**Flat harmonic drive gearbox for a robot joint**

**Who needs it**
- We make joints for a large robot manufacturer, which reopens our prices every year. The reducer is the dearest thing in the joint.
- We need a hat-type harmonic drive gearbox, sold without a motor, ready to bolt in.

**Goals**
- 6,000 units a year at a unit cost of no more than €300.
- Nominal ratio 50; 51 is accepted, since the drive software sets the exact figure.
- Output torque: 10.8 Nm rated, 22.5 Nm at start and stop, 47 Nm momentary.
- Input speed up to 7,200 rpm.
- Backlash below 1 arc minute.
- 7,000 h at rated torque and 2,000 rpm input.

**Loads on the output**
- 1 kN of thrust, and a 1 kN side force that tilts the output with 60 Nm. The gearbox alone carries the arm.

**Room and mass**
- No thicker than 21 mm and no heavier than 500 g.

**What it fits (metric threads, ISO fits)**
- Housing: 80 mm bore, twelve M3 screws passing through on a 74 mm circle, and a 61 mm spigot, 2 mm long, at the rear.
- Output: 59 mm bore, 1.5 mm deep, and eight M3 screws on a 52 mm circle, in pairs at the quarter turns, 30° apart within a pair.
- Input: 11 mm motor shaft with a flange for four M3 screws on a 21 mm circle. The motor centres the input and holds it axially.
- All these M3 screws are class 12.9.

**Environment**
- Indoors, 0 to 40 °C, any attitude. Grease must stay in. Our parts close the centre of the unit at both ends.

**Who makes it**
- A precision gear and bearing-ring shop. It grinds only round forms, its cutters for external teeth make only involute flanks, and its moulds have no side slides.

## Design

## What the numbers ask for

The housing is held and the output turns. The peak is 47 Nm at the output, or 47 / 51 = 0.92 Nm at the input before losses. At 7,200 rpm in, the output makes 141 rpm.

A solid steel disc of 80 x 21 mm weighs 830 g, so 500 g leaves no room for a housing around a separate bearing. The bearing's outer ring is the housing, and its inner ring is the output hub.

## Fitting the gear between two screw circles

Two lobes need a difference of two teeth: 100 on the flexspline and 102 on the circular spline. The wave must then equal the module.

| Module | Result |
|---|---|
| 0.5 | 102 x 0.5 = 51 mm; the teeth run into the output screws on 52 mm |
| 0.4 | 40.8 mm; fits inside those screws |
| 0.3 | flexspline bore of about 30 mm; 3 mm left between the input screws and the tube for a bearing |

Module 0.4 gives a 0.4 mm wave. The teeth engage 0.39 mm at the lobes and clear each other by 0.41 mm between them. While round, the flexspline slips into the spline with 0.01 mm a side.

## Pushing the wave round at 7,200 rpm

Two rollers on an arm would be simple. Beside an 11 mm shaft they could be at most 14.8 mm across, and would spin at nearly 20,000 rpm on their pins, right over the shaft's screw circle. An oval cam in a thin ball bearing supports the tube all round instead.

The bearing has 23 balls of 3.5 mm. A 24th would cut the cage's fingers from 0.6 to 0.4 mm at their inner side. Balls are chosen by size to leave 0.006 mm of play on the cam. If inner race and balls run 10 K warmer than the outer race, they take up 38.7 x 11.5e-6 x 10 = 0.0045 mm of it.

The cam is milled, since the shop can't grind an oval. Its mean size is gauged to ±0.008 mm and the balls are chosen to suit it.

## A hat that bends and still carries 47 Nm

Thick walls carry torque; thin ones survive bending.

- **Under the teeth**, 0.4 mm in the balls' plane: the wave bends the ring with 205,000 x 0.2 x 3 x 0.4 / 20.1² = 122 MPa.
- **Tube**, 0.25 mm: 47,000 / (2π x 20.0² x 0.25) = 75 MPa in shear.
- **Diaphragm**, 0.1 mm at its thinnest, at 24.5 mm radius: 47,000 / (2π x 24.5² x 0.1) = 125 MPa in shear. It thickens to 0.18 mm at the knee and 0.13 mm at the rim.

I estimate the diaphragm's highest bending stress at 270 MPa against an endurance of 490 MPa. This must be tested. The 122 MPa leaves out the notch at the tooth roots, whose fatigue must be worked out before release.

The tube flares from the diaphragm, so the wave grows to 0.48 mm at the mouth. From the balls' plane to there the tooth gaps are cut 0.1 mm deeper, and the tips fall by 0.05 mm. The teeth's flanks are involutes with an eased tip, as the shop's cutters require. The broached spline can have any flank, so it takes the double arc that follows the flexspline's path.

## Carrying the arm in 21 mm

Two rows of 3 mm balls on 4 mm centres need 7 mm of width. Crossed rollers need a 3.6 mm groove. The ball rows would bring the unit from 18.5 to 21.9 mm, over the limit.

There are 48 rollers of 3 x 2.9 mm on a 62.4 mm circle. The worst one takes about 59 N from thrust, 227 N from tilting and 118 N from the side force. Together that is 404 N. The groove's flanks are 2.0 mm long, and 1.7 mm on the plug that closes the filling hole. There the load gives 0.418 x √(404 x 205,000 / (1.7 x 1.5)) = 2.4 GPa, against about 4 GPa for hardened bearing steel. The preload adds about 150 N at most, which makes 2.8 GPa. That settles the static load only: rolling fatigue over 7,000 h, or 16.5 million turns, has yet to be calculated from the arm's load cycle, which we must ask the buyer for.

A split outer ring would be easier to fill, but the 0.004 mm of roller preload would then depend on a bolted joint. Both rings stay whole. Rollers enter through a 4.4 mm hole in the inner ring, which a pinned plug closes. The groove is ground through ring and plug together.

## Why the spline is a separate ring

Cut into the inner ring, its teeth would be broached soft and then distort in hardening, which the backlash can't bear. As its own ring of tempered steel it is broached last, then ground on its spigot and pilot while held by its teeth. The price is an O-ring, four M2 screws and a joint.

The M2 screws only hold the unit together; the host's screws carry the load. At the output, torque and side force need 47 / 0.026 + 1,000 = 2.8 kN of friction. Eight M3 give 8 x 3.8 x 0.12 = 3.6 kN, but a torque wrench's scatter of 1.6 can leave 2.3 kN. They need closer tightening, or the 59 mm pilot must take the side force. At the housing the need is 2.3 kN, and twelve give 5.5 kN, or 3.4 kN after scatter.

## Keeping grease in

A lip seal runs on a 59 mm land at 0.44 m/s. O-rings close the rim joint and the spline's spigot. Nitrile suits this speed and 0 to 40 °C. There are no cables or hoses; the motor shaft fills the cam's bore.

## Pieces, materials and processes

| Piece | Material | Process and what it asks |
|---|---|---|
| Outer ring | 100Cr6 | forge, turn, harden, grind; relief at the groove's root |
| Inner ring | 100Cr6 | turn from tube, harden, grind |
| Loading plug | 100Cr6 | turn, harden, grind with its ring |
| Flexspline | 42CrMo4 | forge, temper, turn, hob round, grind both faces |
| Circular spline | 42CrMo4 | turn from tempered tube, broach straight through, grind |
| Cam | C45 | turn a slug, mill oval and bore in one holding |
| Races | 100Cr6 | turn from tube, harden, grind round |
| Cage | PA6 | mould a plain ring, drill the pockets |
| Spacers | PA6 | two-plate mould, no undercut |
| Seal case | DC01 | blank, draw, pierce |
| Lip seal | NBR | moulded round the case |

Rollers, balls, screws, spring pin and O-rings are bought.

The cost aim settles the cage. A mould with 23 radial slides might cost €40,000, or nearly €7 a unit in the first year, and the shop has none. Drilling in an indexing jig takes about a minute.

## Order of assembly and service

1. Nest the rings, feed rollers and spacers through the hole, then fit plug and pin.
2. Grease the bearing and press in the seal.
3. Screw on the spline with its O-ring.
4. Bring in the round flexspline from the rear with the rim O-ring, and fix its rim with four countersunk M2 screws.
5. Build the ball bearing, then press in the cam, which springs it oval.
6. Ease it into the flexspline from the front while turning it. Cones of 0.5 mm in all exceed the 0.4 mm wave.

The wave generator comes out forwards. Ring and plug, and the two gears, are replaced only as pairs.

## Check against the brief

| Target | Verdict |
|---|---|
| Ratio 50 nominal | Met: 51 with the housing held |
| 10.8 / 22.5 / 47 Nm | To be tested: shear is 125 MPa at worst; fatigue and wrinkling of the diaphragm are open, as is fatigue at the tooth roots |
| 7,200 rpm | To be tested for heat and ball play |
| Thrust, side force, 60 Nm | Static load on the rollers met: 2.8 GPa with preload, against 4 GPa; their fatigue and the output screws' grip aren't shown |
| Backlash below 1 arc minute | To be tested; about 20 arc seconds estimated |
| 7,000 h | To be tested, once both bearings' rating life is known |
| 21 mm, 500 g | Met: 18.5 mm, about 420 g |
| Interfaces | Met: pilots 80 h7, 61 H7 (3.2 mm deep) and 59 h6 (2 mm proud), bore 11 H7; 12, 8 and 4 M3 on 74, 52 and 21 mm |
| Grease stays in, 0 to 40 °C | To be tested |
| €300 | Not costed; a costing at 6,000 a year is due before release; whole-ring housing, drilled cage and bought rolling elements serve it |

Weak spots that stay open: the diaphragm has the least reserve at starts and stops, when thrust adds to its bending; that combined stress is still to be worked out. A milled oval needs gauging, and balls chosen to suit it. The spline's spigot centres on only about half a millimetre of length. The plug's pin hole is shut with sealant.

design.py (build123d, millimetres) builds the pieces and their assembly, and ends with product, the parts list, where each made piece names the folder of its shop programs. Its other words: bodies: what moves as one, the first standing still; joins: how the copies of a body hold; joints: a tree, each at 0 in the pose drawn; flexible: thin and springy; couples: gears, screws, belts and cables; order: each copy with the way it comes from, and how far; show: about six seconds of the product at work; stands: false if it is held, hung or bolted down; mounted: what a wall, door or bench holds; hosted: borne by the machine named in part_of; part_of: the larger machine; yearly: how many are made in a year; spec: the ratings, loads, sizes and flows of such a product; tolerances: datums, sizes and fits that matter, by piece.

FILE: design.py
"""Ultra-flat hat-type strain wave gear unit, size 17, ratio 50, with a crossed roller output bearing.

The oval cam pushes the thin ball bearing, and through it the flexspline, 0.4 into the circular spline at two opposite
zones. The flexspline is held by the outer ring, so each turn of the cam moves the circular spline on by two teeth.
The races and the flexspline are springs. They are drawn round, as they are ground, and the cam's two lobes are drawn
into the inner race by the height of the wave: that is their preload, and it closes the mesh to 0.39 deep.
Gears are paired, and balls and rollers are chosen by size, to set the backlash, the balls' play and the rollers' preload.

Each ring has its axis along z and its rear face at z = 0. A name that ends in _Z is a height over the unit's rear face.
"""
import math

from build123d import *


# The unit
OUTSIDE_D = 80  # housing pilot, h7
THICKNESS = 18.5
EDGE = 0.4
SMALL_EDGE = 0.25
LEAD_IN = 0.3
LEAD_SLOPE = math.tan(math.radians(30))  # of the cones that spring the races and the flexspline oval
PILOT_PLAY = 0.004  # each pilot is ground to match its bore
M2, M2_PITCH, M2_CLEAR = 2, 0.4, 2.4
M3, M3_PITCH, M3_CLEAR = 3, 0.5, 3.4
DRILL_POINT = 140

# Gearing
MODULE = 0.4
FLEX_TEETH = 100
SPLINE_TEETH = FLEX_TEETH + 2
WAVE = MODULE * (SPLINE_TEETH - FLEX_TEETH) / 2
PRESSURE_ANGLE, TIP_ANGLE = 14.5, 25
SHIFT, THINNING = 2, 0.08
TOOTH_DEPTH, TIP_EASE, ROOT_FILLET = 0.5, 0.12, 0.12
FLEX_ROOT_R = MODULE * (FLEX_TEETH / 2 + SHIFT - 1.25)
FLEX_TIP_R = FLEX_ROOT_R + TOOTH_DEPTH
ROUND_CLEARANCE = 0.01  # the flexspline slips into the spline while it is round, and turns there freely
ROOT_CLEARANCE = 0.1
SPLINE_TIP_R = FLEX_TIP_R + ROUND_CLEARANCE
SPLINE_ROOT_R = FLEX_TIP_R + WAVE + ROOT_CLEARANCE
# The spline's flank is a double arc that hugs the path of the flexspline's tooth: 26 teeth lie within 0.005 of it,
# and the tips enter 0.04 clear, three times the mesh's wind-up at 47 Nm
SPLINE_PITCH_R, FLANK_ANGLE, TIP_ARC_R, ROOT_ARC_R = 20.95, 17.5, 0.25, 4
GAP_PLAY = 0.007  # at the pitch circle; it leaves 0.002 of backlash, 20 seconds of arc at the output
RATIO = SPLINE_TEETH / (SPLINE_TEETH - FLEX_TEETH)  # 51 to the spline; 50, backward, to the outer ring if the spline is held

# Flexspline
RIM_T = 2.5
REAR_PILOT_D, REAR_PILOT_DEPTH = 61, 3.2  # H7
RECESS_R = 0.6
# The diaphragm is thin at mid-span and thickens toward both roots, so that it bends evenly. The wave gives it 270 MPa at most,
# where the ground steel endures 490; 47 Nm shears it with 125 MPa
KNEE_T, DIAPHRAGM_T, ROOT_T = 0.18, 0.1, 0.13
THIN_FROM_R, THIN_TO_R = 24.5, 28
KNEE_R = 1
TUBE_T = 0.25
TOOTH_WALL = 0.4  # in the balls' plane
FLEX_BORE_R = FLEX_ROOT_R - TOOTH_WALL
MOUTH_Z = 17.6
FINE_EDGE = 0.15
FACE_WIDTH = 5.4
TOOTH_RAMP = 1.2
# The tube flares, from a wave of 0.3 at the teeth's rear end to 0.48 at the mouth, so the teeth sink toward the mouth
MOUTH_RELIEF, RELIEF_FROM_Z, TIP_FALL = 0.1, 14.5, 0.05
RIM_SCREWS = 4
FLAT_HEAD_D, FLAT_HEAD_SUNK = 2.24 * M2, 0.1  # ISO 10642
SINK_D = FLAT_HEAD_D + 2 * FLAT_HEAD_SUNK
SCREW_L = 6

# Crossed roller bearing
TRACK_D, TRACK_Z = 62.4, 8
RING_GAP = 0.6
ROLLERS, ROLLER_D, ROLLER_L, ROLLER_EDGE = 48, 3, 2.9, 0.15
ROLLER_PRELOAD = 0.004
VEE = (ROLLER_D - ROLLER_PRELOAD) / math.sqrt(2)  # from the middle of the track to the apex of each groove
RELIEF_W, RELIEF_DEPTH = 0.8, 0.15  # grinding relief at each apex
SPACER_W, SPACER_L, SPACER_CORNER, SPACER_HOLLOW_R, GREASE_HOLE_D = 2.5, 2, 0.4, 1.58, 1
SPACER_WEB = 1.05  # leaves 1.1 of slack round the whole track, to let the last roller in and the polyamide swell
ROLLER_PITCH = 360 / ROLLERS
SPACER_TILT = math.atan(math.sin(math.radians(ROLLER_PITCH / 2)))  # a spacer stands square to the axes of both its rollers
SPACER_AT_R = TRACK_D / 2 * math.cos(math.radians(ROLLER_PITCH / 2)) * math.cos(SPACER_TILT) ** 2

# Outer ring
OUTER_W = 14
OUTER_BORE_D = TRACK_D + RING_GAP
BOLTS, BOLT_CIRCLE_D, BOLT_HOLE_D, BOLT_EDGE = 12, 74, 3.5, 0.35  # the host's M3 bolts
RIM_SCREW_ANGLE = 180 / BOLTS
RIM_THREAD, RIM_DRILL = 4.4, 5.4
SEAL_D, SEAL_LEAD = 67.5, 0.6
SEAL_SEAT_DEPTH, SEAT_R = 4, 0.5
RIM_ORING_D, RIM_CORD = 65, 1
RIM_GROOVE_W, RIM_GROOVE_DEPTH = 1.5, 0.75
RIM_GROOVE_R = RIM_ORING_D / 2 + RIM_GROOVE_W / 2 - 0.1

# Circular spline
SPLINE_D = 59  # output pilot, h6
TOOTH_CHAMFER = 0.8  # runs out past the roots
FLANGE_T = 4.5
SPIGOT_D, SPIGOT_L = 46, 2.5
SPIGOT_CORD, SPIGOT_GROOVE_W, SPIGOT_GROOVE_DEPTH, SPIGOT_GROOVE_AT = 0.6, 0.9, 0.45, 1.2
SPIGOT_GROOVE_D = SPIGOT_D - 2 * SPIGOT_GROOVE_DEPTH
SPIGOT_ORING_D = 45
OUTPUT_CIRCLE_D = 52  # the host's eight M3 bolts, in pairs beside the four screws
SPLINE_SCREWS, PAIR_ANGLE = 4, 15
HEAD_BORE_D, HEAD_BORE_DEPTH = 4.1, 2.3
SCREW_ANGLES = [k * 360 / SPLINE_SCREWS for k in range(SPLINE_SCREWS)]
OUTPUT_ANGLES = [a + side * PAIR_ANGLE for a in SCREW_ANGLES for side in (-1, 1)]
SPLINE_Z = THICKNESS - FLANGE_T - SPIGOT_L

# Inner ring, with its loading plug
INNER_Z = 4.5  # leaves the diaphragm room to warp
INNER_W = THICKNESS - FLANGE_T - INNER_Z
INNER_BORE_D = 43
INNER_D = TRACK_D - RING_GAP
LAND_D, LAND_W = SPLINE_D, 2.5  # the seal's track
SOCKET_DEPTH = SPIGOT_L + 0.2
SOCKET_LEAD, SOCKET_LEAD_ANGLE, SOCKET_BLEND_R = 0.25, 20, 0.4  # the ground cone that eases the spigot's O-ring in, ISO 3601-2
SOCKET_LEAD_L = SOCKET_LEAD / math.tan(math.radians(SOCKET_LEAD_ANGLE))
OUTPUT_THREAD, OUTPUT_DRILL = 5.2, 6.5
PLUG_D, PLUG_ANGLE, PLUG_SUNK, PLUG_RELIEF_W = 4.4, 45, 0.1, 1
PLUG_HEAD_D, PLUG_HEAD_T, PLUG_PROUD = 5, 0.3, 0.2  # the head stops in a 90 degree seat, which is also the hole's lead-in
PLUG_SLOT_W, PLUG_SLOT_DEPTH = 1, 0.6  # for the blade that holds the plug and lines it up with its pin
PLUG_FROM_R = INNER_BORE_D / 2 - PLUG_PROUD
PLUG_L = INNER_D / 2 - PLUG_SUNK - PLUG_FROM_R
PLUG_SEAT_APEX = PLUG_HEAD_T + PLUG_HEAD_D / 2  # from the plug's inner end
PIN_D, PIN_L, PIN_WALL, PIN_PRESS = 2, 8, 0.4, 0.04  # ISO 8752 spring pin, 2.3 when free and drawn nearly closed
PIN_R = 25.5  # its hole goes through, so that it can be driven out, and is shut with sealant under the spline
PIN_DRAW = 0.02  # the plug's hole is set back, so that the pin draws the head onto its seat

# Lip seal
SEAL_Z = RIM_T + OUTER_W - SEAL_SEAT_DEPTH
SEAL_W = 3.7
SEAL_PRESS, LIP_PRELOAD = 0.15, 0.3  # a side; the rubber outside the case is squeezed 16%
BEAD_R, FLAT_SUNK, FLAT_INNER_R = 32.9, 0.3, 31.1
LIP_AT, LIP_T = 0.4, 0.8
POCKETS, POCKET_R, POCKET_L, POCKET_W, POCKET_DEPTH = 8, 31.9, 3.9, 1.1, 0.4
CASE_D, CASE_BORE_D, CASE_T, CASE_H, CASE_BEND_R = 65.9, 61.8, 0.4, 2.3, 0.8
CASE_AT = 0.3  # keeps its trimmed edge off the ring's shoulder

# Wave generator
CAM_D = 30.2  # mean; the oval is 2 x WAVE more along its lobes and as much less across them
CAM_PRESS = 0.012  # 115 MPa of hoop stress in the race; the oval keys it, and the fit holds 300 N along the axis
CAM_BAND = 0.008  # plus or minus, js6, on the oval's mean size; with the race's JS5 bore the fit never goes loose
CAM_T = 5.1
CAM_Z = MOUTH_Z - CAM_T
CAM_BORE_D = 11  # motor shaft, H7
CAM_HOLES, CAM_CIRCLE_D = 4, 21  # M3, for the shaft's flange
SHOULDER_D, SHOULDER_T = 32, 0.5
RACE_W = 4.5
RACE_LEAD = 0.35  # with the chamfer that it meets, more than the wave
RACE_Z = CAM_Z + SHOULDER_T
BALLS, BALL_D, BALL_CIRCLE_D = 23, 3.5, 35.2
BALL_Z = RACE_Z + RACE_W / 2
GROOVE_R, GROOVE_DEPTH = 0.52 * BALL_D, 0.25
RACE_GROWTH = CAM_PRESS + WAVE ** 2 / CAM_D  # the cam stretches the inner race by its fit and by the oval's longer girth
BALL_PLAY = 0.006  # left across the bearing once it is on the cam, for the inner race and balls to run warm
INNER_TRACK_R = (BALL_CIRCLE_D - BALL_D - RACE_GROWTH - BALL_PLAY) / 2
OUTER_TRACK_R = (BALL_CIRCLE_D + BALL_D) / 2  # races and flexspline are round until the cam springs them oval
CAGE_T, CAGE_H = 1.7, 4
CAGE_BACK = 0.9
CAGE_POCKET_D = BALL_D + WAVE + 0.05  # on the oval each ball runs half the wave ahead of its place, and as far behind
CAGE_BALL_AT = CAGE_BACK + CAGE_POCKET_D / 2

# How the members stand about the axis
RING_ANGLE = 15
CAM_ANGLE = 17
BALL_ANGLE = 2
POCKET_ANGLE = 42
SPLINE_ANGLE = RING_ANGLE + (CAM_ANGLE - RING_ANGLE + 13 * 180) / RATIO  # its teeth face the flexspline's gaps at the cam's lobes


def polar(r, degrees):
    return r * math.cos(math.radians(degrees)), r * math.sin(math.radians(degrees))


def half_section(corners):
    """A half section to revolve about z, from (r, z) corners; a third number breaks that corner, or rounds it if negative."""
    with BuildSketch() as sketch:
        Polygon(*[c[:2] for c in corners], align=None)
        for r, z, size in (c for c in corners if len(c) == 3):
            corner = sketch.vertices().sort_by_distance((r, z, 0))[0]
            chamfer(corner, size) if size > 0 else fillet(corner, -size)
    return Plane.XZ * sketch.sketch


def vee(at, way, relief=RELIEF_W):
    """The corners of a 90 degree roller groove with its relief, rising; way is 1 in the outer ring and -1 in the inner."""
    mouth, root = (TRACK_D + way * RING_GAP) / 2, TRACK_D / 2 + way * (VEE - relief / 2)
    floor, half = TRACK_D / 2 + way * (VEE + RELIEF_DEPTH), VEE - RING_GAP / 2
    lower = [(mouth, -half), (root, -relief / 2), (floor, -relief / 2)]
    return [(r, at + z) for r, z in lower] + [(r, at - z) for r, z in reversed(lower)]


def plug_seat(start):
    """The corners (r, z) of the loading hole, along the plug from its inner end: the seat's cone from start on, then the bore."""
    return [(PLUG_SEAT_APEX - start, start), (PLUG_D / 2, PLUG_SEAT_APEX - PLUG_D / 2), (PLUG_D / 2, PLUG_L + 1)]


def socket_wall():
    """The corners of the inner ring's socket for the spline: from the mouth down the lead-in and the bore, and over the floor."""
    socket, floor = SPIGOT_D / 2, INNER_W - SOCKET_DEPTH
    return [(socket + SOCKET_LEAD, INNER_W), (socket, INNER_W - SOCKET_LEAD_L, -SOCKET_BLEND_R), (socket, floor), (INNER_BORE_D / 2, floor)]


def drill_point(d):
    return d / 2 / math.tan(math.radians(DRILL_POINT / 2))


def tapped(d, pitch, thread, drill):
    """The half section of a blind tapped hole that goes down from z = 0."""
    core, point = (d - pitch) / 2, drill_point(d - pitch)
    return half_section([(0, 0), (d / 2 + 0.1, 0), (d / 2, -0.1), (d / 2, -thread), (core, -thread), (core, -drill), (0, -drill - point)])


def sunk_at(z):
    """How much deeper the flexspline's teeth are cut at a height than in the balls' plane."""
    return MOUTH_RELIEF * (max(z, RELIEF_FROM_Z) - BALL_Z) / (MOUTH_Z - BALL_Z)


def flank(r, sunk=0.0, angle=PRESSURE_ANGLE, thinning=THINNING):
    """Half the angle of the flexspline's tooth at radius r, in radians."""
    alpha, pitch_d = math.radians(angle), MODULE * FLEX_TEETH
    there = math.acos(pitch_d / 2 * math.cos(alpha) / r)
    thickness = MODULE * math.pi / 2 + 2 * (MODULE * SHIFT - sunk) * math.tan(alpha) - thinning
    return thickness / pitch_d + (math.tan(alpha) - alpha) - (math.tan(there) - there)


def tip_thinning(sunk):
    """The thinning at which the tip's involute leaves the flank's, TIP_EASE under the tip."""
    r = FLEX_TIP_R - TIP_EASE - sunk
    return (flank(r, sunk, TIP_ANGLE, 0) - flank(r, sunk)) * MODULE * FLEX_TEETH


def flexspline_flank(sunk):
    """Five points up one side of a tooth gap about +x: the flank to the third, the eased tip from there."""
    root, ease, past = FLEX_ROOT_R - sunk, FLEX_TIP_R - TIP_EASE - sunk, FLEX_TIP_R + ROOT_CLEARANCE - sunk
    halves = [(r, min(flank(r, sunk), flank(r, sunk, TIP_ANGLE, tip_thinning(sunk)))) for r in (root, (root + ease) / 2, ease, (ease + past) / 2, past)]
    return [polar(r, 180 / FLEX_TEETH - math.degrees(half)) for r, half in halves]


def spline_flank(steps=2):
    """Points up one side of a tooth gap about +x, so many steps to each arc: the tip's to the pitch circle, the root's from there."""
    lean, meets_r = math.radians(FLANK_ANGLE), SPLINE_PITCH_R - WAVE
    half = meets_r * flank(meets_r) + GAP_PLAY / 2

    def arc(radius, end_r):
        way, end = math.copysign(radius, end_r - SPLINE_PITCH_R), math.asin(math.sin(lean) + abs(end_r - SPLINE_PITCH_R) / radius)
        turns = [lean + (end - lean) * k / steps for k in range(steps + 1)]
        return [(SPLINE_PITCH_R + way * (math.sin(t) - math.sin(lean)), half + way * (math.cos(t) - math.cos(lean))) for t in turns]

    return arc(TIP_ARC_R, FLEX_TIP_R - ROUND_CLEARANCE)[::-1] + arc(ROOT_ARC_R, SPLINE_ROOT_R)[1:]


def gap_sketch(side, root_fillet=0.0):
    """A tooth gap about +x, from the five points of its side's two arcs."""
    other = [(x, -y) for x, y in side]
    with BuildSketch() as sketch:
        with BuildLine():
            for points in (side, other):
                ThreePointArc(*points[:3])
                ThreePointArc(*points[2:])
            Line(side[0], other[0])
            Line(side[-1], other[-1])
        make_face()
        if root_fillet:
            fillet(sketch.vertices().group_by(Axis.X)[0], root_fillet)
    return sketch.sketch


def flexspline_front():
    """The corners of the flexspline's face toward the spline: from the pilot over diaphragm, knee and tube to the teeth's tips."""
    face, tube, teeth_from = REAR_PILOT_DEPTH + DIAPHRAGM_T, FLEX_BORE_R + TUBE_T, MOUTH_Z - FACE_WIDTH
    rise = (KNEE_T - DIAPHRAGM_T) * (THIN_FROM_R - tube) / (THIN_FROM_R - tube - KNEE_R)
    return [((OUTER_BORE_D - PILOT_PLAY) / 2, face, FINE_EDGE), (THIN_FROM_R, face), (tube, face + rise, -KNEE_R), (tube, teeth_from - TOOTH_RAMP),
            (FLEX_TIP_R, teeth_from), (FLEX_TIP_R, BALL_Z), (FLEX_TIP_R - TIP_FALL, MOUTH_Z, FINE_EDGE)]


def flexspline_back():
    """The corners of its other face: from the mouth's lead-in down the bore, round the knee and over the diaphragm to the rear pilot."""
    recess = REAR_PILOT_D / 2
    fall = (ROOT_T - DIAPHRAGM_T) * (recess - THIN_TO_R) / (recess - RECESS_R - THIN_TO_R)
    return [(FLEX_BORE_R + FINE_EDGE, MOUTH_Z), (FLEX_BORE_R, MOUTH_Z - FINE_EDGE / LEAD_SLOPE), (FLEX_BORE_R, REAR_PILOT_DEPTH, -KNEE_R - TUBE_T),
            (THIN_TO_R, REAR_PILOT_DEPTH), (recess, REAR_PILOT_DEPTH - fall, -RECESS_R)]


def blind_hole(*sizes):
    half = tapped(*sizes)
    with BuildPart() as hole:
        revolve(half, Axis.Z)
    return hole.part


def make_outer_ring():
    bore, seat, outside = OUTER_BORE_D / 2, SEAL_D / 2, OUTSIDE_D / 2
    shoulder = OUTER_W - SEAL_SEAT_DEPTH
    half = half_section([(outside, 0, EDGE), (outside, OUTER_W, EDGE), (seat, OUTER_W, SEAL_LEAD), (seat, shoulder, -SEAT_R), (bore, shoulder),
                         *reversed(vee(TRACK_Z - RIM_T, 1)), (bore, 0, SMALL_EDGE)])
    screw_hole = blind_hole(M2, M2_PITCH, RIM_THREAD, RIM_DRILL)
    rear = Plane.XY.rotated((180, 0, 0))
    with BuildPart() as ring:
        revolve(half, Axis.Z)
        with Locations(Plane.XY.offset(OUTER_W)), PolarLocations(BOLT_CIRCLE_D / 2, BOLTS):
            CounterSinkHole(BOLT_HOLE_D / 2, BOLT_HOLE_D / 2 + BOLT_EDGE, counter_sink_angle=90)
        with BuildSketch():  # O-ring groove under the flexspline's rim
            Circle(RIM_GROOVE_R + RIM_GROOVE_W / 2)
            Circle(RIM_GROOVE_R - RIM_GROOVE_W / 2, mode=Mode.SUBTRACT)
        extrude(amount=RIM_GROOVE_DEPTH, mode=Mode.SUBTRACT)
        with PolarLocations(BOLT_CIRCLE_D / 2, RIM_SCREWS, RIM_SCREW_ANGLE), Locations(rear):
            add(screw_hole, mode=Mode.SUBTRACT)
    return ring.part


def make_inner_ring():
    bore, land, outside = INNER_BORE_D / 2, LAND_D / 2, INNER_D / 2
    track = TRACK_Z - INNER_Z
    half = half_section([(bore, 0, EDGE), (outside, 0, SMALL_EDGE), *vee(track, -1), (outside, INNER_W - LAND_W, SMALL_EDGE),
                         (land, INNER_W - LAND_W), (land, INNER_W, EDGE), *socket_wall()])
    bolt_hole = blind_hole(M3, M3_PITCH, OUTPUT_THREAD, OUTPUT_DRILL)
    screw_hole = blind_hole(M2, M2_PITCH, OUTPUT_THREAD, OUTPUT_DRILL)
    loading_hole = half_section([(0, -PLUG_PROUD), *plug_seat(-PLUG_PROUD), (0, PLUG_L + 1)])
    with BuildPart() as hole:
        revolve(loading_hole, Axis.Z)
    with BuildPart() as ring:
        revolve(half, Axis.Z)
        with Locations([(*polar(OUTPUT_CIRCLE_D / 2, a), INNER_W) for a in OUTPUT_ANGLES]):
            add(bolt_hole, mode=Mode.SUBTRACT)
        with Locations([(*polar(OUTPUT_CIRCLE_D / 2, a), INNER_W) for a in SCREW_ANGLES]):
            add(screw_hole, mode=Mode.SUBTRACT)
        with Locations(Plane((*polar(PLUG_FROM_R, PLUG_ANGLE), track), z_dir=(*polar(1, PLUG_ANGLE), 0))):
            add(hole.part, mode=Mode.SUBTRACT)
        with Locations(polar(PIN_R, PLUG_ANGLE)), Locations(Plane.XY.rotated((180, 0, 0))):
            CounterSinkHole(PIN_D / 2, PIN_D / 2 + LEAD_IN, counter_sink_angle=90)
    return ring.part


def make_loading_plug():
    """Its outer end carries the inner ring's groove across the loading hole. Both are ground in one pass, seated and pinned, and stay a pair."""
    body, head = (PLUG_D - PILOT_PLAY) / 2, PLUG_HEAD_D / 2
    half = half_section([(0, 0), (head, 0), (head, PLUG_HEAD_T), (body, PLUG_SEAT_APEX - body), (body, PLUG_L, LEAD_IN), (0, PLUG_L)])
    ring_axis = Axis((0, 0, -PLUG_FROM_R), (0, 1, 0))
    with BuildPart() as plug:
        revolve(half, Axis.Z)
        with BuildSketch(Plane.YZ):
            Polygon(*[(y, r - PLUG_FROM_R) for r, y in vee(0, -1, PLUG_RELIEF_W)], align=None)
        revolve(axis=ring_axis, mode=Mode.SUBTRACT)
        Box(PLUG_SLOT_W, 2 * PLUG_HEAD_D, 2 * PLUG_SLOT_DEPTH, mode=Mode.SUBTRACT)
        with Locations(Plane.XZ.offset(body)), Locations((0, PIN_R - PIN_DRAW - PLUG_FROM_R)):
            CounterSinkHole(PIN_D / 2, PIN_D / 2 + LEAD_IN, counter_sink_angle=90)
    return plug.part


def make_roller():
    with BuildPart() as roller:
        Cylinder(ROLLER_D / 2, ROLLER_L)
        chamfer(roller.edges().filter_by(GeomType.CIRCLE), ROLLER_EDGE)
    return roller.part


def make_spacer():
    """Lies between two crossed rollers, with a hollow for each and a hole that holds grease."""
    reach = SPACER_WEB / 2 + SPACER_HOLLOW_R
    with BuildPart() as spacer:
        with BuildSketch():
            RectangleRounded(SPACER_W, SPACER_W, SPACER_CORNER)
            Circle(GREASE_HOLE_D / 2, mode=Mode.SUBTRACT)
        extrude(amount=SPACER_L / 2, both=True)
        with Locations((0, 0, reach)):
            Cylinder(SPACER_HOLLOW_R, 2 * SPACER_W, rotation=(90, 0, 0), mode=Mode.SUBTRACT)
        with Locations((0, 0, -reach)):
            Cylinder(SPACER_HOLLOW_R, 2 * SPACER_W, rotation=(0, 90, 0), mode=Mode.SUBTRACT)
    return spacer.part


def make_flexspline():
    outside, pilot, recess = OUTSIDE_D / 2, (OUTER_BORE_D - PILOT_PLAY) / 2, REAR_PILOT_D / 2
    half = half_section([(recess, 0, EDGE), (outside, 0, SMALL_EDGE), (outside, RIM_T, EDGE), (pilot, RIM_T), *flexspline_front(), *flexspline_back()])
    heights = (MOUTH_Z - FACE_WIDTH - TOOTH_RAMP, RELIEF_FROM_Z, MOUTH_Z)
    sections = [Pos(0, 0, z) * gap_sketch(flexspline_flank(sunk_at(z)), ROOT_FILLET) for z in heights]
    with BuildPart() as gap:
        loft(sections, ruled=True)
    with BuildPart() as flexspline:
        revolve(half, Axis.Z)
        with PolarLocations(BOLT_CIRCLE_D / 2, BOLTS):
            Hole(BOLT_HOLE_D / 2)
        with PolarLocations(BOLT_CIRCLE_D / 2, RIM_SCREWS, RIM_SCREW_ANGLE), Locations(Plane.XY.rotated((180, 0, 0))):
            CounterSinkHole(M2_CLEAR / 2, SINK_D / 2, counter_sink_angle=90)
        with PolarLocations(0, FLEX_TEETH):
            add(gap.part, mode=Mode.SUBTRACT)
    return flexspline.part


def make_circular_spline():
    spigot, top = (SPIGOT_D - PILOT_PLAY) / 2, SPIGOT_L + FLANGE_T
    low, high = SPIGOT_GROOVE_AT - SPIGOT_GROOVE_W / 2, SPIGOT_GROOVE_AT + SPIGOT_GROOVE_W / 2
    half = half_section([(SPLINE_TIP_R, 0, EDGE), (spigot, 0, LEAD_IN), (spigot, low), (SPIGOT_GROOVE_D / 2, low), (SPIGOT_GROOVE_D / 2, high),
                         (spigot, high), (spigot, SPIGOT_L), (SPLINE_D / 2, SPIGOT_L, SMALL_EDGE), (SPLINE_D / 2, top, EDGE),
                         (SPLINE_TIP_R, top, TOOTH_CHAMFER)])
    gap = gap_sketch(spline_flank())
    with BuildPart() as spline:
        revolve(half, Axis.Z)
        with Locations([(*polar(OUTPUT_CIRCLE_D / 2, a), top) for a in OUTPUT_ANGLES]):
            CounterSinkHole(M3_CLEAR / 2, M3_CLEAR / 2 + SMALL_EDGE, counter_sink_angle=90)
        with Locations([(*polar(OUTPUT_CIRCLE_D / 2, a), top) for a in SCREW_ANGLES]):
            CounterBoreHole(M2_CLEAR / 2, HEAD_BORE_D / 2, HEAD_BORE_DEPTH)
            CounterSinkHole(M2_CLEAR / 2, HEAD_BORE_D / 2 + SMALL_EDGE, counter_sink_angle=90)
        with BuildSketch():
            with PolarLocations(0, SPLINE_TEETH, 180 / SPLINE_TEETH):
                add(gap)
        extrude(amount=top, mode=Mode.SUBTRACT)
    return spline.part


def make_cam():
    mean = (CAM_D + CAM_PRESS) / 2
    with BuildPart() as cam:
        Cylinder(SHOULDER_D / 2, SHOULDER_T, align=(Align.CENTER, Align.CENTER, Align.MIN))
        with BuildSketch(Plane.XY.offset(SHOULDER_T)):
            Ellipse(mean + WAVE, mean - WAVE)
        extrude(amount=CAM_T - SHOULDER_T)
        chamfer(cam.edges().group_by(Axis.Z)[-1], LEAD_IN)
        Hole(CAM_BORE_D / 2)
        chamfer([e for e in cam.edges().filter_by(GeomType.CIRCLE) if e.radius < CAM_BORE_D], LEAD_IN)
        with Locations((0, 0, CAM_T)), PolarLocations(CAM_CIRCLE_D / 2, CAM_HOLES):
            CounterSinkHole(M3 / 2, M3 / 2 + SMALL_EDGE, counter_sink_angle=90)
    return cam.part


def race(fitted_r, land_r, groove_centre_r):
    """The face that fits the cam or the flexspline has a lead-in cone at its rear end."""
    nose = fitted_r + math.copysign(RACE_LEAD, land_r - fitted_r)
    half = half_section([(fitted_r, RACE_LEAD / LEAD_SLOPE), (nose, 0), (land_r, 0, FINE_EDGE), (land_r, RACE_W, FINE_EDGE), (fitted_r, RACE_W, FINE_EDGE)])
    with BuildPart() as ring:
        revolve(half, Axis.Z)
        with Locations((0, 0, RACE_W / 2)):
            Torus(groove_centre_r, GROOVE_R, mode=Mode.SUBTRACT)
    return ring.part


def make_inner_race():
    return race(CAM_D / 2, INNER_TRACK_R + GROOVE_DEPTH, INNER_TRACK_R + GROOVE_R)


def make_outer_race():
    return race(FLEX_BORE_R, OUTER_TRACK_R - GROOVE_DEPTH, OUTER_TRACK_R - GROOVE_R)


def make_ball():
    with BuildPart() as ball:
        Sphere(BALL_D / 2)
    return ball.part


def make_cage():
    """A crown whose solid fingers reach past the balls' middles. One pocket at a time springs open at its thin floor, and snaps on
    with 1% of strain. It clears both races by more than the wave."""
    with BuildPart() as cage:
        with BuildSketch():
            Circle((BALL_CIRCLE_D + CAGE_T) / 2)
            Circle((BALL_CIRCLE_D - CAGE_T) / 2, mode=Mode.SUBTRACT)
        extrude(amount=CAGE_H)
        with Locations((0, 0, CAGE_BALL_AT)), PolarLocations(BALL_CIRCLE_D / 2, BALLS):
            Cylinder(CAGE_POCKET_D / 2, 2 * CAGE_T, rotation=(0, 90, 0), mode=Mode.SUBTRACT)
    return cage.part


def make_seal_case():
    outside, inside = CASE_D / 2, CASE_D / 2 - CASE_T
    half = half_section([(inside, 0), (outside, 0), (outside, CASE_H, -CASE_BEND_R - CASE_T), (CASE_BORE_D / 2, CASE_H),
                         (CASE_BORE_D / 2, CASE_H - CASE_T), (inside, CASE_H - CASE_T, -CASE_BEND_R)])
    with BuildPart() as case:
        revolve(half, Axis.Z)
    return case.part


def make_lip_seal():
    """Rubber over a steel case. The lip leans in toward the grease, and is drawn into its track."""
    outside, lip, flat = SEAL_D / 2 + SEAL_PRESS, LAND_D / 2 - LIP_PRELOAD, SEAL_W - FLAT_SUNK
    inside, under, heel = CASE_D / 2 - CASE_T, CASE_AT + CASE_H - CASE_T, CASE_BORE_D / 2
    half = half_section([(inside, CASE_AT), (CASE_D / 2, CASE_AT), (CASE_D / 2, 0), (outside, 0, SEAT_R), (outside, SEAL_W, -SMALL_EDGE), (BEAD_R, SEAL_W), (BEAD_R - FLAT_SUNK, flat),
                         (FLAT_INNER_R, flat), (FLAT_INNER_R - FLAT_SUNK / 2, flat + FLAT_SUNK / 2), (heel - LIP_T, flat + FLAT_SUNK / 2, -EDGE),
                         (heel - LIP_T, under), (lip, LIP_AT + SMALL_EDGE), (lip, LIP_AT), (lip + SMALL_EDGE, LIP_AT - EDGE),
                         (lip + LIP_T, LIP_AT - EDGE), (heel, under), (inside, under, -CASE_BEND_R)])
    case = make_seal_case()
    with BuildPart() as seal:
        revolve(half, Axis.Z)
        with Locations((0, 0, CASE_AT)):
            add(case, mode=Mode.SUBTRACT)
        with BuildSketch(Plane.XY.offset(flat - POCKET_DEPTH)):
            with PolarLocations(POCKET_R, POCKETS):
                Rectangle(POCKET_W, POCKET_L)
        extrude(amount=SEAL_W, mode=Mode.SUBTRACT)
    return seal.part


def o_ring(bore, cord):
    with BuildPart() as ring:
        Torus((bore + cord) / 2, cord / 2)
    return ring.part


def make_rim_o_ring():
    return o_ring(RIM_ORING_D, RIM_CORD)


def make_spigot_o_ring():
    return o_ring(SPIGOT_ORING_D, SPIGOT_CORD)


def socket_screw(head, top, key):
    """An M2 screw from the corners of its head, with a hexagon socket."""
    half = half_section([(0, -SCREW_L), (M2 / 2, -SCREW_L, SMALL_EDGE), *head, (0, top)])
    with BuildPart() as screw:
        revolve(half, Axis.Z)
        with BuildSketch(Plane.XY.offset(top)):
            RegularPolygon(key / 2, 6, major_radius=False)
        extrude(amount=-0.75 * key, mode=Mode.SUBTRACT)
    return screw.part


def make_spline_screw():
    return socket_screw([(M2 / 2, 0), (1.9, 0), (1.9, 2, 0.2)], 2, 1.5)  # ISO 4762


def make_rim_screw():
    return socket_screw([(M2 / 2, (M2 - FLAT_HEAD_D) / 2), (FLAT_HEAD_D / 2, 0)], 0, 1.3)  # ISO 10642


def make_plug_pin():
    with BuildPart() as pin:
        Cylinder((PIN_D + PIN_PRESS) / 2, PIN_L, align=(Align.CENTER, Align.CENTER, Align.MIN))
        chamfer(pin.edges().filter_by(GeomType.CIRCLE), 0.2)
        Hole(PIN_D / 2 - PIN_WALL)
        Box(PIN_D, 0.2, PIN_L, align=(Align.MIN, Align.CENTER, Align.MIN), mode=Mode.SUBTRACT)
    return pin.part


# The unit's axis is level, with the input side toward -y and the outer ring's front face at y = 0.
UNIT = Location((0, RIM_T + OUTER_W, OUTSIDE_D / 2), (90, 0, 0))
CENTRE = [0, 0, OUTSIDE_D / 2]
FRONT, REAR = [0, -1, 0], [0, 1, 0]
LOADING_ANGLE = SPLINE_ANGLE + PLUG_ANGLE
ROLLER_ANGLES = [LOADING_ANGLE + k * ROLLER_PITCH for k in range(ROLLERS)]
BALL_ANGLES = [BALL_ANGLE + k * 360 / BALLS for k in range(BALLS)]


def at(z, angle=0, r=0):
    return UNIT * Rot(0, 0, angle) * Pos(r, 0, z)


def point(z, angle=0, r=0):
    return list(at(z, angle, r).position)


def outward(angle, length=1):
    x, z = polar(length, angle)
    return [x, 0, z]


def seated(lean):
    """How a spacer stands after a roller that leans so."""
    return Rot(math.copysign(math.degrees(SPACER_TILT), lean), lean, 0) * Rot(90, 0, 0)


if __name__ == "__main__":
    roller, spacer, ball = make_roller(), make_spacer(), make_ball()
    spline_screw, rim_screw = make_spline_screw(), make_rim_screw()
    rim_angles = [RING_ANGLE + RIM_SCREW_ANGLE + k * 360 / RIM_SCREWS for k in range(RIM_SCREWS)]
    leans = [45, -45] * (ROLLERS // 2)
    assembly = Compound(children=[
        at(RIM_T, RING_ANGLE) * make_outer_ring(),  # Outer ring-1
        at(0, RING_ANGLE) * make_flexspline(),  # Flexspline-1
        *[at(FLAT_HEAD_SUNK, a, BOLT_CIRCLE_D / 2) * Rot(180, 0, 0) * rim_screw for a in rim_angles],  # Rim screw
        at(RIM_T + RIM_GROOVE_DEPTH / 2) * make_rim_o_ring(),  # Rim O-ring-1
        at(SEAL_Z, POCKET_ANGLE) * make_lip_seal(),  # Lip seal-1
        at(SEAL_Z + CASE_AT) * make_seal_case(),  # Seal case-1
        *[at(TRACK_Z, a, TRACK_D / 2) * Rot(0, lean, 0) * roller for a, lean in zip(ROLLER_ANGLES, leans)],  # Roller
        *[at(TRACK_Z, a + ROLLER_PITCH / 2, SPACER_AT_R) * seated(lean) * spacer for a, lean in zip(ROLLER_ANGLES, leans)],  # Spacer
        at(INNER_Z, SPLINE_ANGLE) * make_inner_ring(),  # Inner ring-1
        at(TRACK_Z, LOADING_ANGLE, PLUG_FROM_R) * Rot(90, 90, 0) * make_loading_plug(),  # Loading plug-1
        at(INNER_Z, LOADING_ANGLE, PIN_R) * make_plug_pin(),  # Plug pin-1
        at(SPLINE_Z, SPLINE_ANGLE) * make_circular_spline(),  # Circular spline-1
        at(SPLINE_Z + SPIGOT_GROOVE_AT) * make_spigot_o_ring(),  # Spigot O-ring-1
        *[at(THICKNESS - HEAD_BORE_DEPTH, SPLINE_ANGLE + a, OUTPUT_CIRCLE_D / 2) * spline_screw for a in SCREW_ANGLES],  # Spline screw
        at(CAM_Z, CAM_ANGLE) * make_cam(),  # Cam-1
        at(RACE_Z) * make_inner_race(),  # Inner race-1
        *[at(BALL_Z, a, BALL_CIRCLE_D / 2) * ball for a in BALL_ANGLES],  # Ball
        at(BALL_Z - CAGE_BALL_AT, BALL_ANGLE) * make_cage(),  # Cage-1
        at(RACE_Z) * make_outer_race(),  # Outer race-1
    ])


def copies(name, count):
    return [f"{name}-{k + 1}" for k in range(count)]


def roller_steps():
    """Rollers and spacers go in through the loading hole in turn and are pushed round; the train's slack lets the last roller in."""
    train = [name for pair in zip(copies("Roller", ROLLERS), copies("Spacer", ROLLERS)) for name in pair]
    way_in = {"from": outward(LOADING_ANGLE + 180), "travel": 15}
    places = [*range(len(train) - 2, 0, -1), -1]
    steps = [{"put": [train[k]], "turn": {"at": CENTRE, "axis": REAR, "angle": k * ROLLER_PITCH / 2}, **way_in} for k in places]
    hollow = (SPACER_L - SPACER_WEB) / 2
    parted = {train[1]: outward(LOADING_ANGLE + 90, hollow), train[-1]: outward(LOADING_ANGLE - 90, hollow)}
    return steps + [{"put": [train[0]], "aside": parted, **way_in}, {"put": ["Loading plug-1"], **way_in}]


def ball_steps():
    """Each ball drops in between the races at one place, and is rolled round to its own."""
    way_in = {"path": [outward(BALL_ANGLE, GROOVE_DEPTH + 0.05), [0, -8, 0]], "aside": {"Outer race-1": outward(BALL_ANGLE, 2 * GROOVE_DEPTH + 0.1)}}
    steps = [{"put": [name], "turn": {"at": CENTRE, "axis": REAR, "angle": k * 360 / BALLS}, **way_in} for k, name in enumerate(copies("Ball", BALLS)) if k]
    return steps[::-1] + [{"put": ["Ball-1"], **way_in}]


CAGE_RATIO = INNER_TRACK_R / BALL_CIRCLE_D
ROLLER_RATIO = (1 - ROLLER_D / math.sqrt(2) / TRACK_D) / 2
ROLLING = {"friction": True, "planet": True}
BEARING_STEEL, GEAR_STEEL = "bearing steel 100Cr6", "alloy steel 42CrMo4"
product = {
    "name": "Hat-type strain wave gear unit, size 17, ratio 50",
    "yearly": 6000,
    "part_of": "robot joint",  # sold without a motor; takes 7200 rpm at the cam, and 15 ml of grease
    "stands": False,
    "mounted": ["Outer ring-1"],
    "pieces": {
        "Outer ring": {"folder": "outer_ring", "material": BEARING_STEEL, "finish": "ground steel"},
        "Inner ring": {"folder": "inner_ring", "material": BEARING_STEEL, "finish": "ground steel"},
        "Loading plug": {"folder": "loading_plug", "material": BEARING_STEEL, "finish": "ground steel"},
        "Spacer": {"folder": "spacer", "material": "PA6", "finish": "white plastic"},
        "Flexspline": {"folder": "flexspline", "material": GEAR_STEEL, "finish": "steel"},
        "Circular spline": {"folder": "circular_spline", "material": GEAR_STEEL, "finish": "steel"},
        "Cam": {"folder": "cam", "material": "steel C45", "finish": "bright steel"},
        "Inner race": {"folder": "inner_race", "material": BEARING_STEEL, "finish": "ground steel", "flexible": True},
        "Outer race": {"folder": "outer_race", "material": BEARING_STEEL, "finish": "ground steel", "flexible": True},
        "Cage": {"folder": "cage", "material": "PA6", "finish": "#4a4436 plastic"},
        "Seal case": {"folder": "seal_case", "material": "steel DC01", "finish": "blackened steel"},
        "Lip seal": {"folder": "lip_seal", "material": "rubber NBR", "finish": "black rubber"},
        "Roller": {"bought": f"cylindrical roller {ROLLER_D} x {ROLLER_L}, grade 2", "material": BEARING_STEEL, "finish": "polished steel", "grams": 0.16},
        "Ball": {"bought": f"BALL {BALL_D}", "material": BEARING_STEEL, "finish": "polished steel"},
        "Plug pin": {"bought": f"spring pin ISO 8752 {PIN_D} x {PIN_L}", "material": "spring steel", "finish": "blackened steel", "grams": 0.12},
        "Spline screw": {"bought": f"ISO4762 M2x{SCREW_L}", "finish": "blackened steel"},  # with thread locker; the host's bolts carry the torque
        "Rim screw": {"bought": f"ISO10642 M2x{SCREW_L}", "finish": "blackened steel"},  # likewise
        "Rim O-ring": {"bought": f"ORING {RIM_ORING_D}x{RIM_CORD}", "material": "rubber NBR"},
        "Spigot O-ring": {"bought": f"ORING {SPIGOT_ORING_D}x{SPIGOT_CORD}", "material": "rubber NBR"},
    },
    "bodies": {
        "housing": ["Outer ring-1"],  # with the seal, and the flexspline and outer race, which don't turn but flex with the wave
        "wave generator": ["Cam-1", "Inner race-1"],
        "ball set": ["Cage-1", *copies("Ball", BALLS)[1:]],
        "one ball": ["Ball-1"],
        "output": ["Inner ring-1", "Loading plug-1", "Plug pin-1", "Circular spline-1", "Spigot O-ring-1", *copies("Spline screw", SPLINE_SCREWS)],
        "roller set": [name for name in copies("Roller", ROLLERS) if name != "Roller-3"] + copies("Spacer", ROLLERS),
        "one roller": ["Roller-3"],
    },
    "joins": [  # besides, the flexspline grips the outer race with 24 N at each lobe once it is sprung oval
        ["Inner race-1", "Cam-1", "press"],
        ["Plug pin-1", "Inner ring-1", "press"],
        ["Lip seal-1", "Seal case-1", "overmould"],
        ["Lip seal-1", "Outer ring-1", "press"],
    ],
    "joints": [
        {"name": "input", "type": "hinge", "on": "housing", "moves": "wave generator", "at": point(BALL_Z), "axis": FRONT,
         "hosted": True},  # the motor's shaft centres the cam and holds it at its depth
        {"name": "output", "type": "hinge", "on": "housing", "moves": "output", "at": point(TRACK_Z), "axis": FRONT},
        {"name": "cage", "type": "hinge", "on": "housing", "moves": "ball set", "at": point(BALL_Z), "axis": FRONT},
        {"name": "ball spin", "type": "hinge", "on": "ball set", "moves": "one ball", "at": point(BALL_Z, BALL_ANGLE, BALL_CIRCLE_D / 2), "axis": FRONT},
        {"name": "rollers", "type": "hinge", "on": "housing", "moves": "roller set", "at": point(TRACK_Z), "axis": FRONT},
        {"name": "roller spin", "type": "hinge", "on": "roller set", "moves": "one roller", "at": point(TRACK_Z, ROLLER_ANGLES[2], TRACK_D / 2),
         "axis": list((Vector(outward(ROLLER_ANGLES[2])) + Vector(FRONT)).normalized())},
    ],
    "couples": [
        # The teeth that mesh are the spline's and the flexspline's; the cam drives them through the flexible bearing
        {"follows": "output", "drive": "input", "ratio": 1 / RATIO, "between": ["Circular spline-1", "Cam-1"]},
        # The rest roll as planets do, pressed by the sprung races and the rollers' preload, and drive nothing but cage and spacers
        {"follows": "cage", "drive": "input", "ratio": CAGE_RATIO, "between": ["Ball-1", "Outer race-1"], **ROLLING},
        {"follows": "ball spin", "drive": "input", "ratio": -CAGE_RATIO * 2 * OUTER_TRACK_R / BALL_D, "between": ["Ball-1", "Inner race-1"], **ROLLING},
        {"follows": "rollers", "drive": "output", "ratio": ROLLER_RATIO, "between": ["Roller-3", "Outer ring-1"], **ROLLING},
        {"follows": "roller spin", "drive": "output", "ratio": -(1 - ROLLER_RATIO) * ROLLER_RATIO * 2 * TRACK_D / ROLLER_D, "between": ["Roller-3", "Inner ring-1"], **ROLLING},
    ],
    "order": [
        {"put": ["Outer ring-1"]},
        {"put": ["Inner ring-1"], "from": FRONT, "travel": 20},
        *roller_steps(),
        {"put": ["Plug pin-1"], "from": REAR, "travel": 15},
        {"group": "seal", "steps": [{"put": ["Seal case-1"]}, {"put": ["Lip seal-1"], "from": FRONT, "travel": 5}]},  # moulded on it
        {"put": ["@seal"], "from": FRONT, "travel": 10},
        {"group": "spline", "steps": [{"put": ["Circular spline-1"]}, {"put": ["Spigot O-ring-1"], "from": REAR, "travel": 5}]},
        {"put": ["@spline"], "from": FRONT, "travel": 15},
        {"put": copies("Spline screw", SPLINE_SCREWS), "from": FRONT, "travel": 15},
        {"put": ["Rim O-ring-1"], "from": REAR, "travel": 10},
        {"put": ["Flexspline-1"], "from": REAR, "travel": 25},
        {"put": copies("Rim screw", RIM_SCREWS), "from": REAR, "travel": 15},
        {"group": "generator", "steps": [
            {"put": ["Inner race-1"]},
            {"put": ["Outer race-1"], "from": FRONT, "travel": 10},
            *ball_steps(),
            {"put": ["Cage-1"], "from": REAR, "travel": 10},  # rolled on under a tilted pad, one pocket after another
            {"put": ["Cam-1"], "from": REAR, "travel": 10}]},  # its nose enters the race's cone, and springs the bearing oval
        {"put": ["@generator"], "from": FRONT, "travel": 15},  # turned as it goes in; the outer race's cone springs the flexspline into mesh
    ],
    "tolerances": {"Inner race": {"features": [{"at": [CAM_D / 2, 0, RACE_W / 2], "size": "JS5"}]}},  # for its press fit on the gauged oval
    "show": [{"move": {"input": 180}, "seconds": 1}, {"move": {"input": RATIO * 90}, "seconds": 5, "steady": True}],
    "spec": {
        "size": [OUTSIDE_D, THICKNESS, OUTSIDE_D],
        "grams": 420,
        "mates": [["Outer ring-1", f"PCD {BOLT_CIRCLE_D}"], ["Circular spline-1", f"PCD {OUTPUT_CIRCLE_D}"], ["Inner ring-1", "M3"],
                  ["Cam-1", f"PCD {CAM_CIRCLE_D}"], ["Cam-1", "M3"]],
        "loads": [{"joint": "output", "newton_metres": 47},  # momentary; 10.8 rated, 22.5 at start and stop
                  {"on": "Circular spline-1", "newtons": 1000, "way": REAR},
                  {"on": "Circular spline-1", "newtons": 1000, "way": [0, 0, -1], "at": point(TRACK_Z + 60)}],  # tilts the bearing with 60 Nm
    },
}
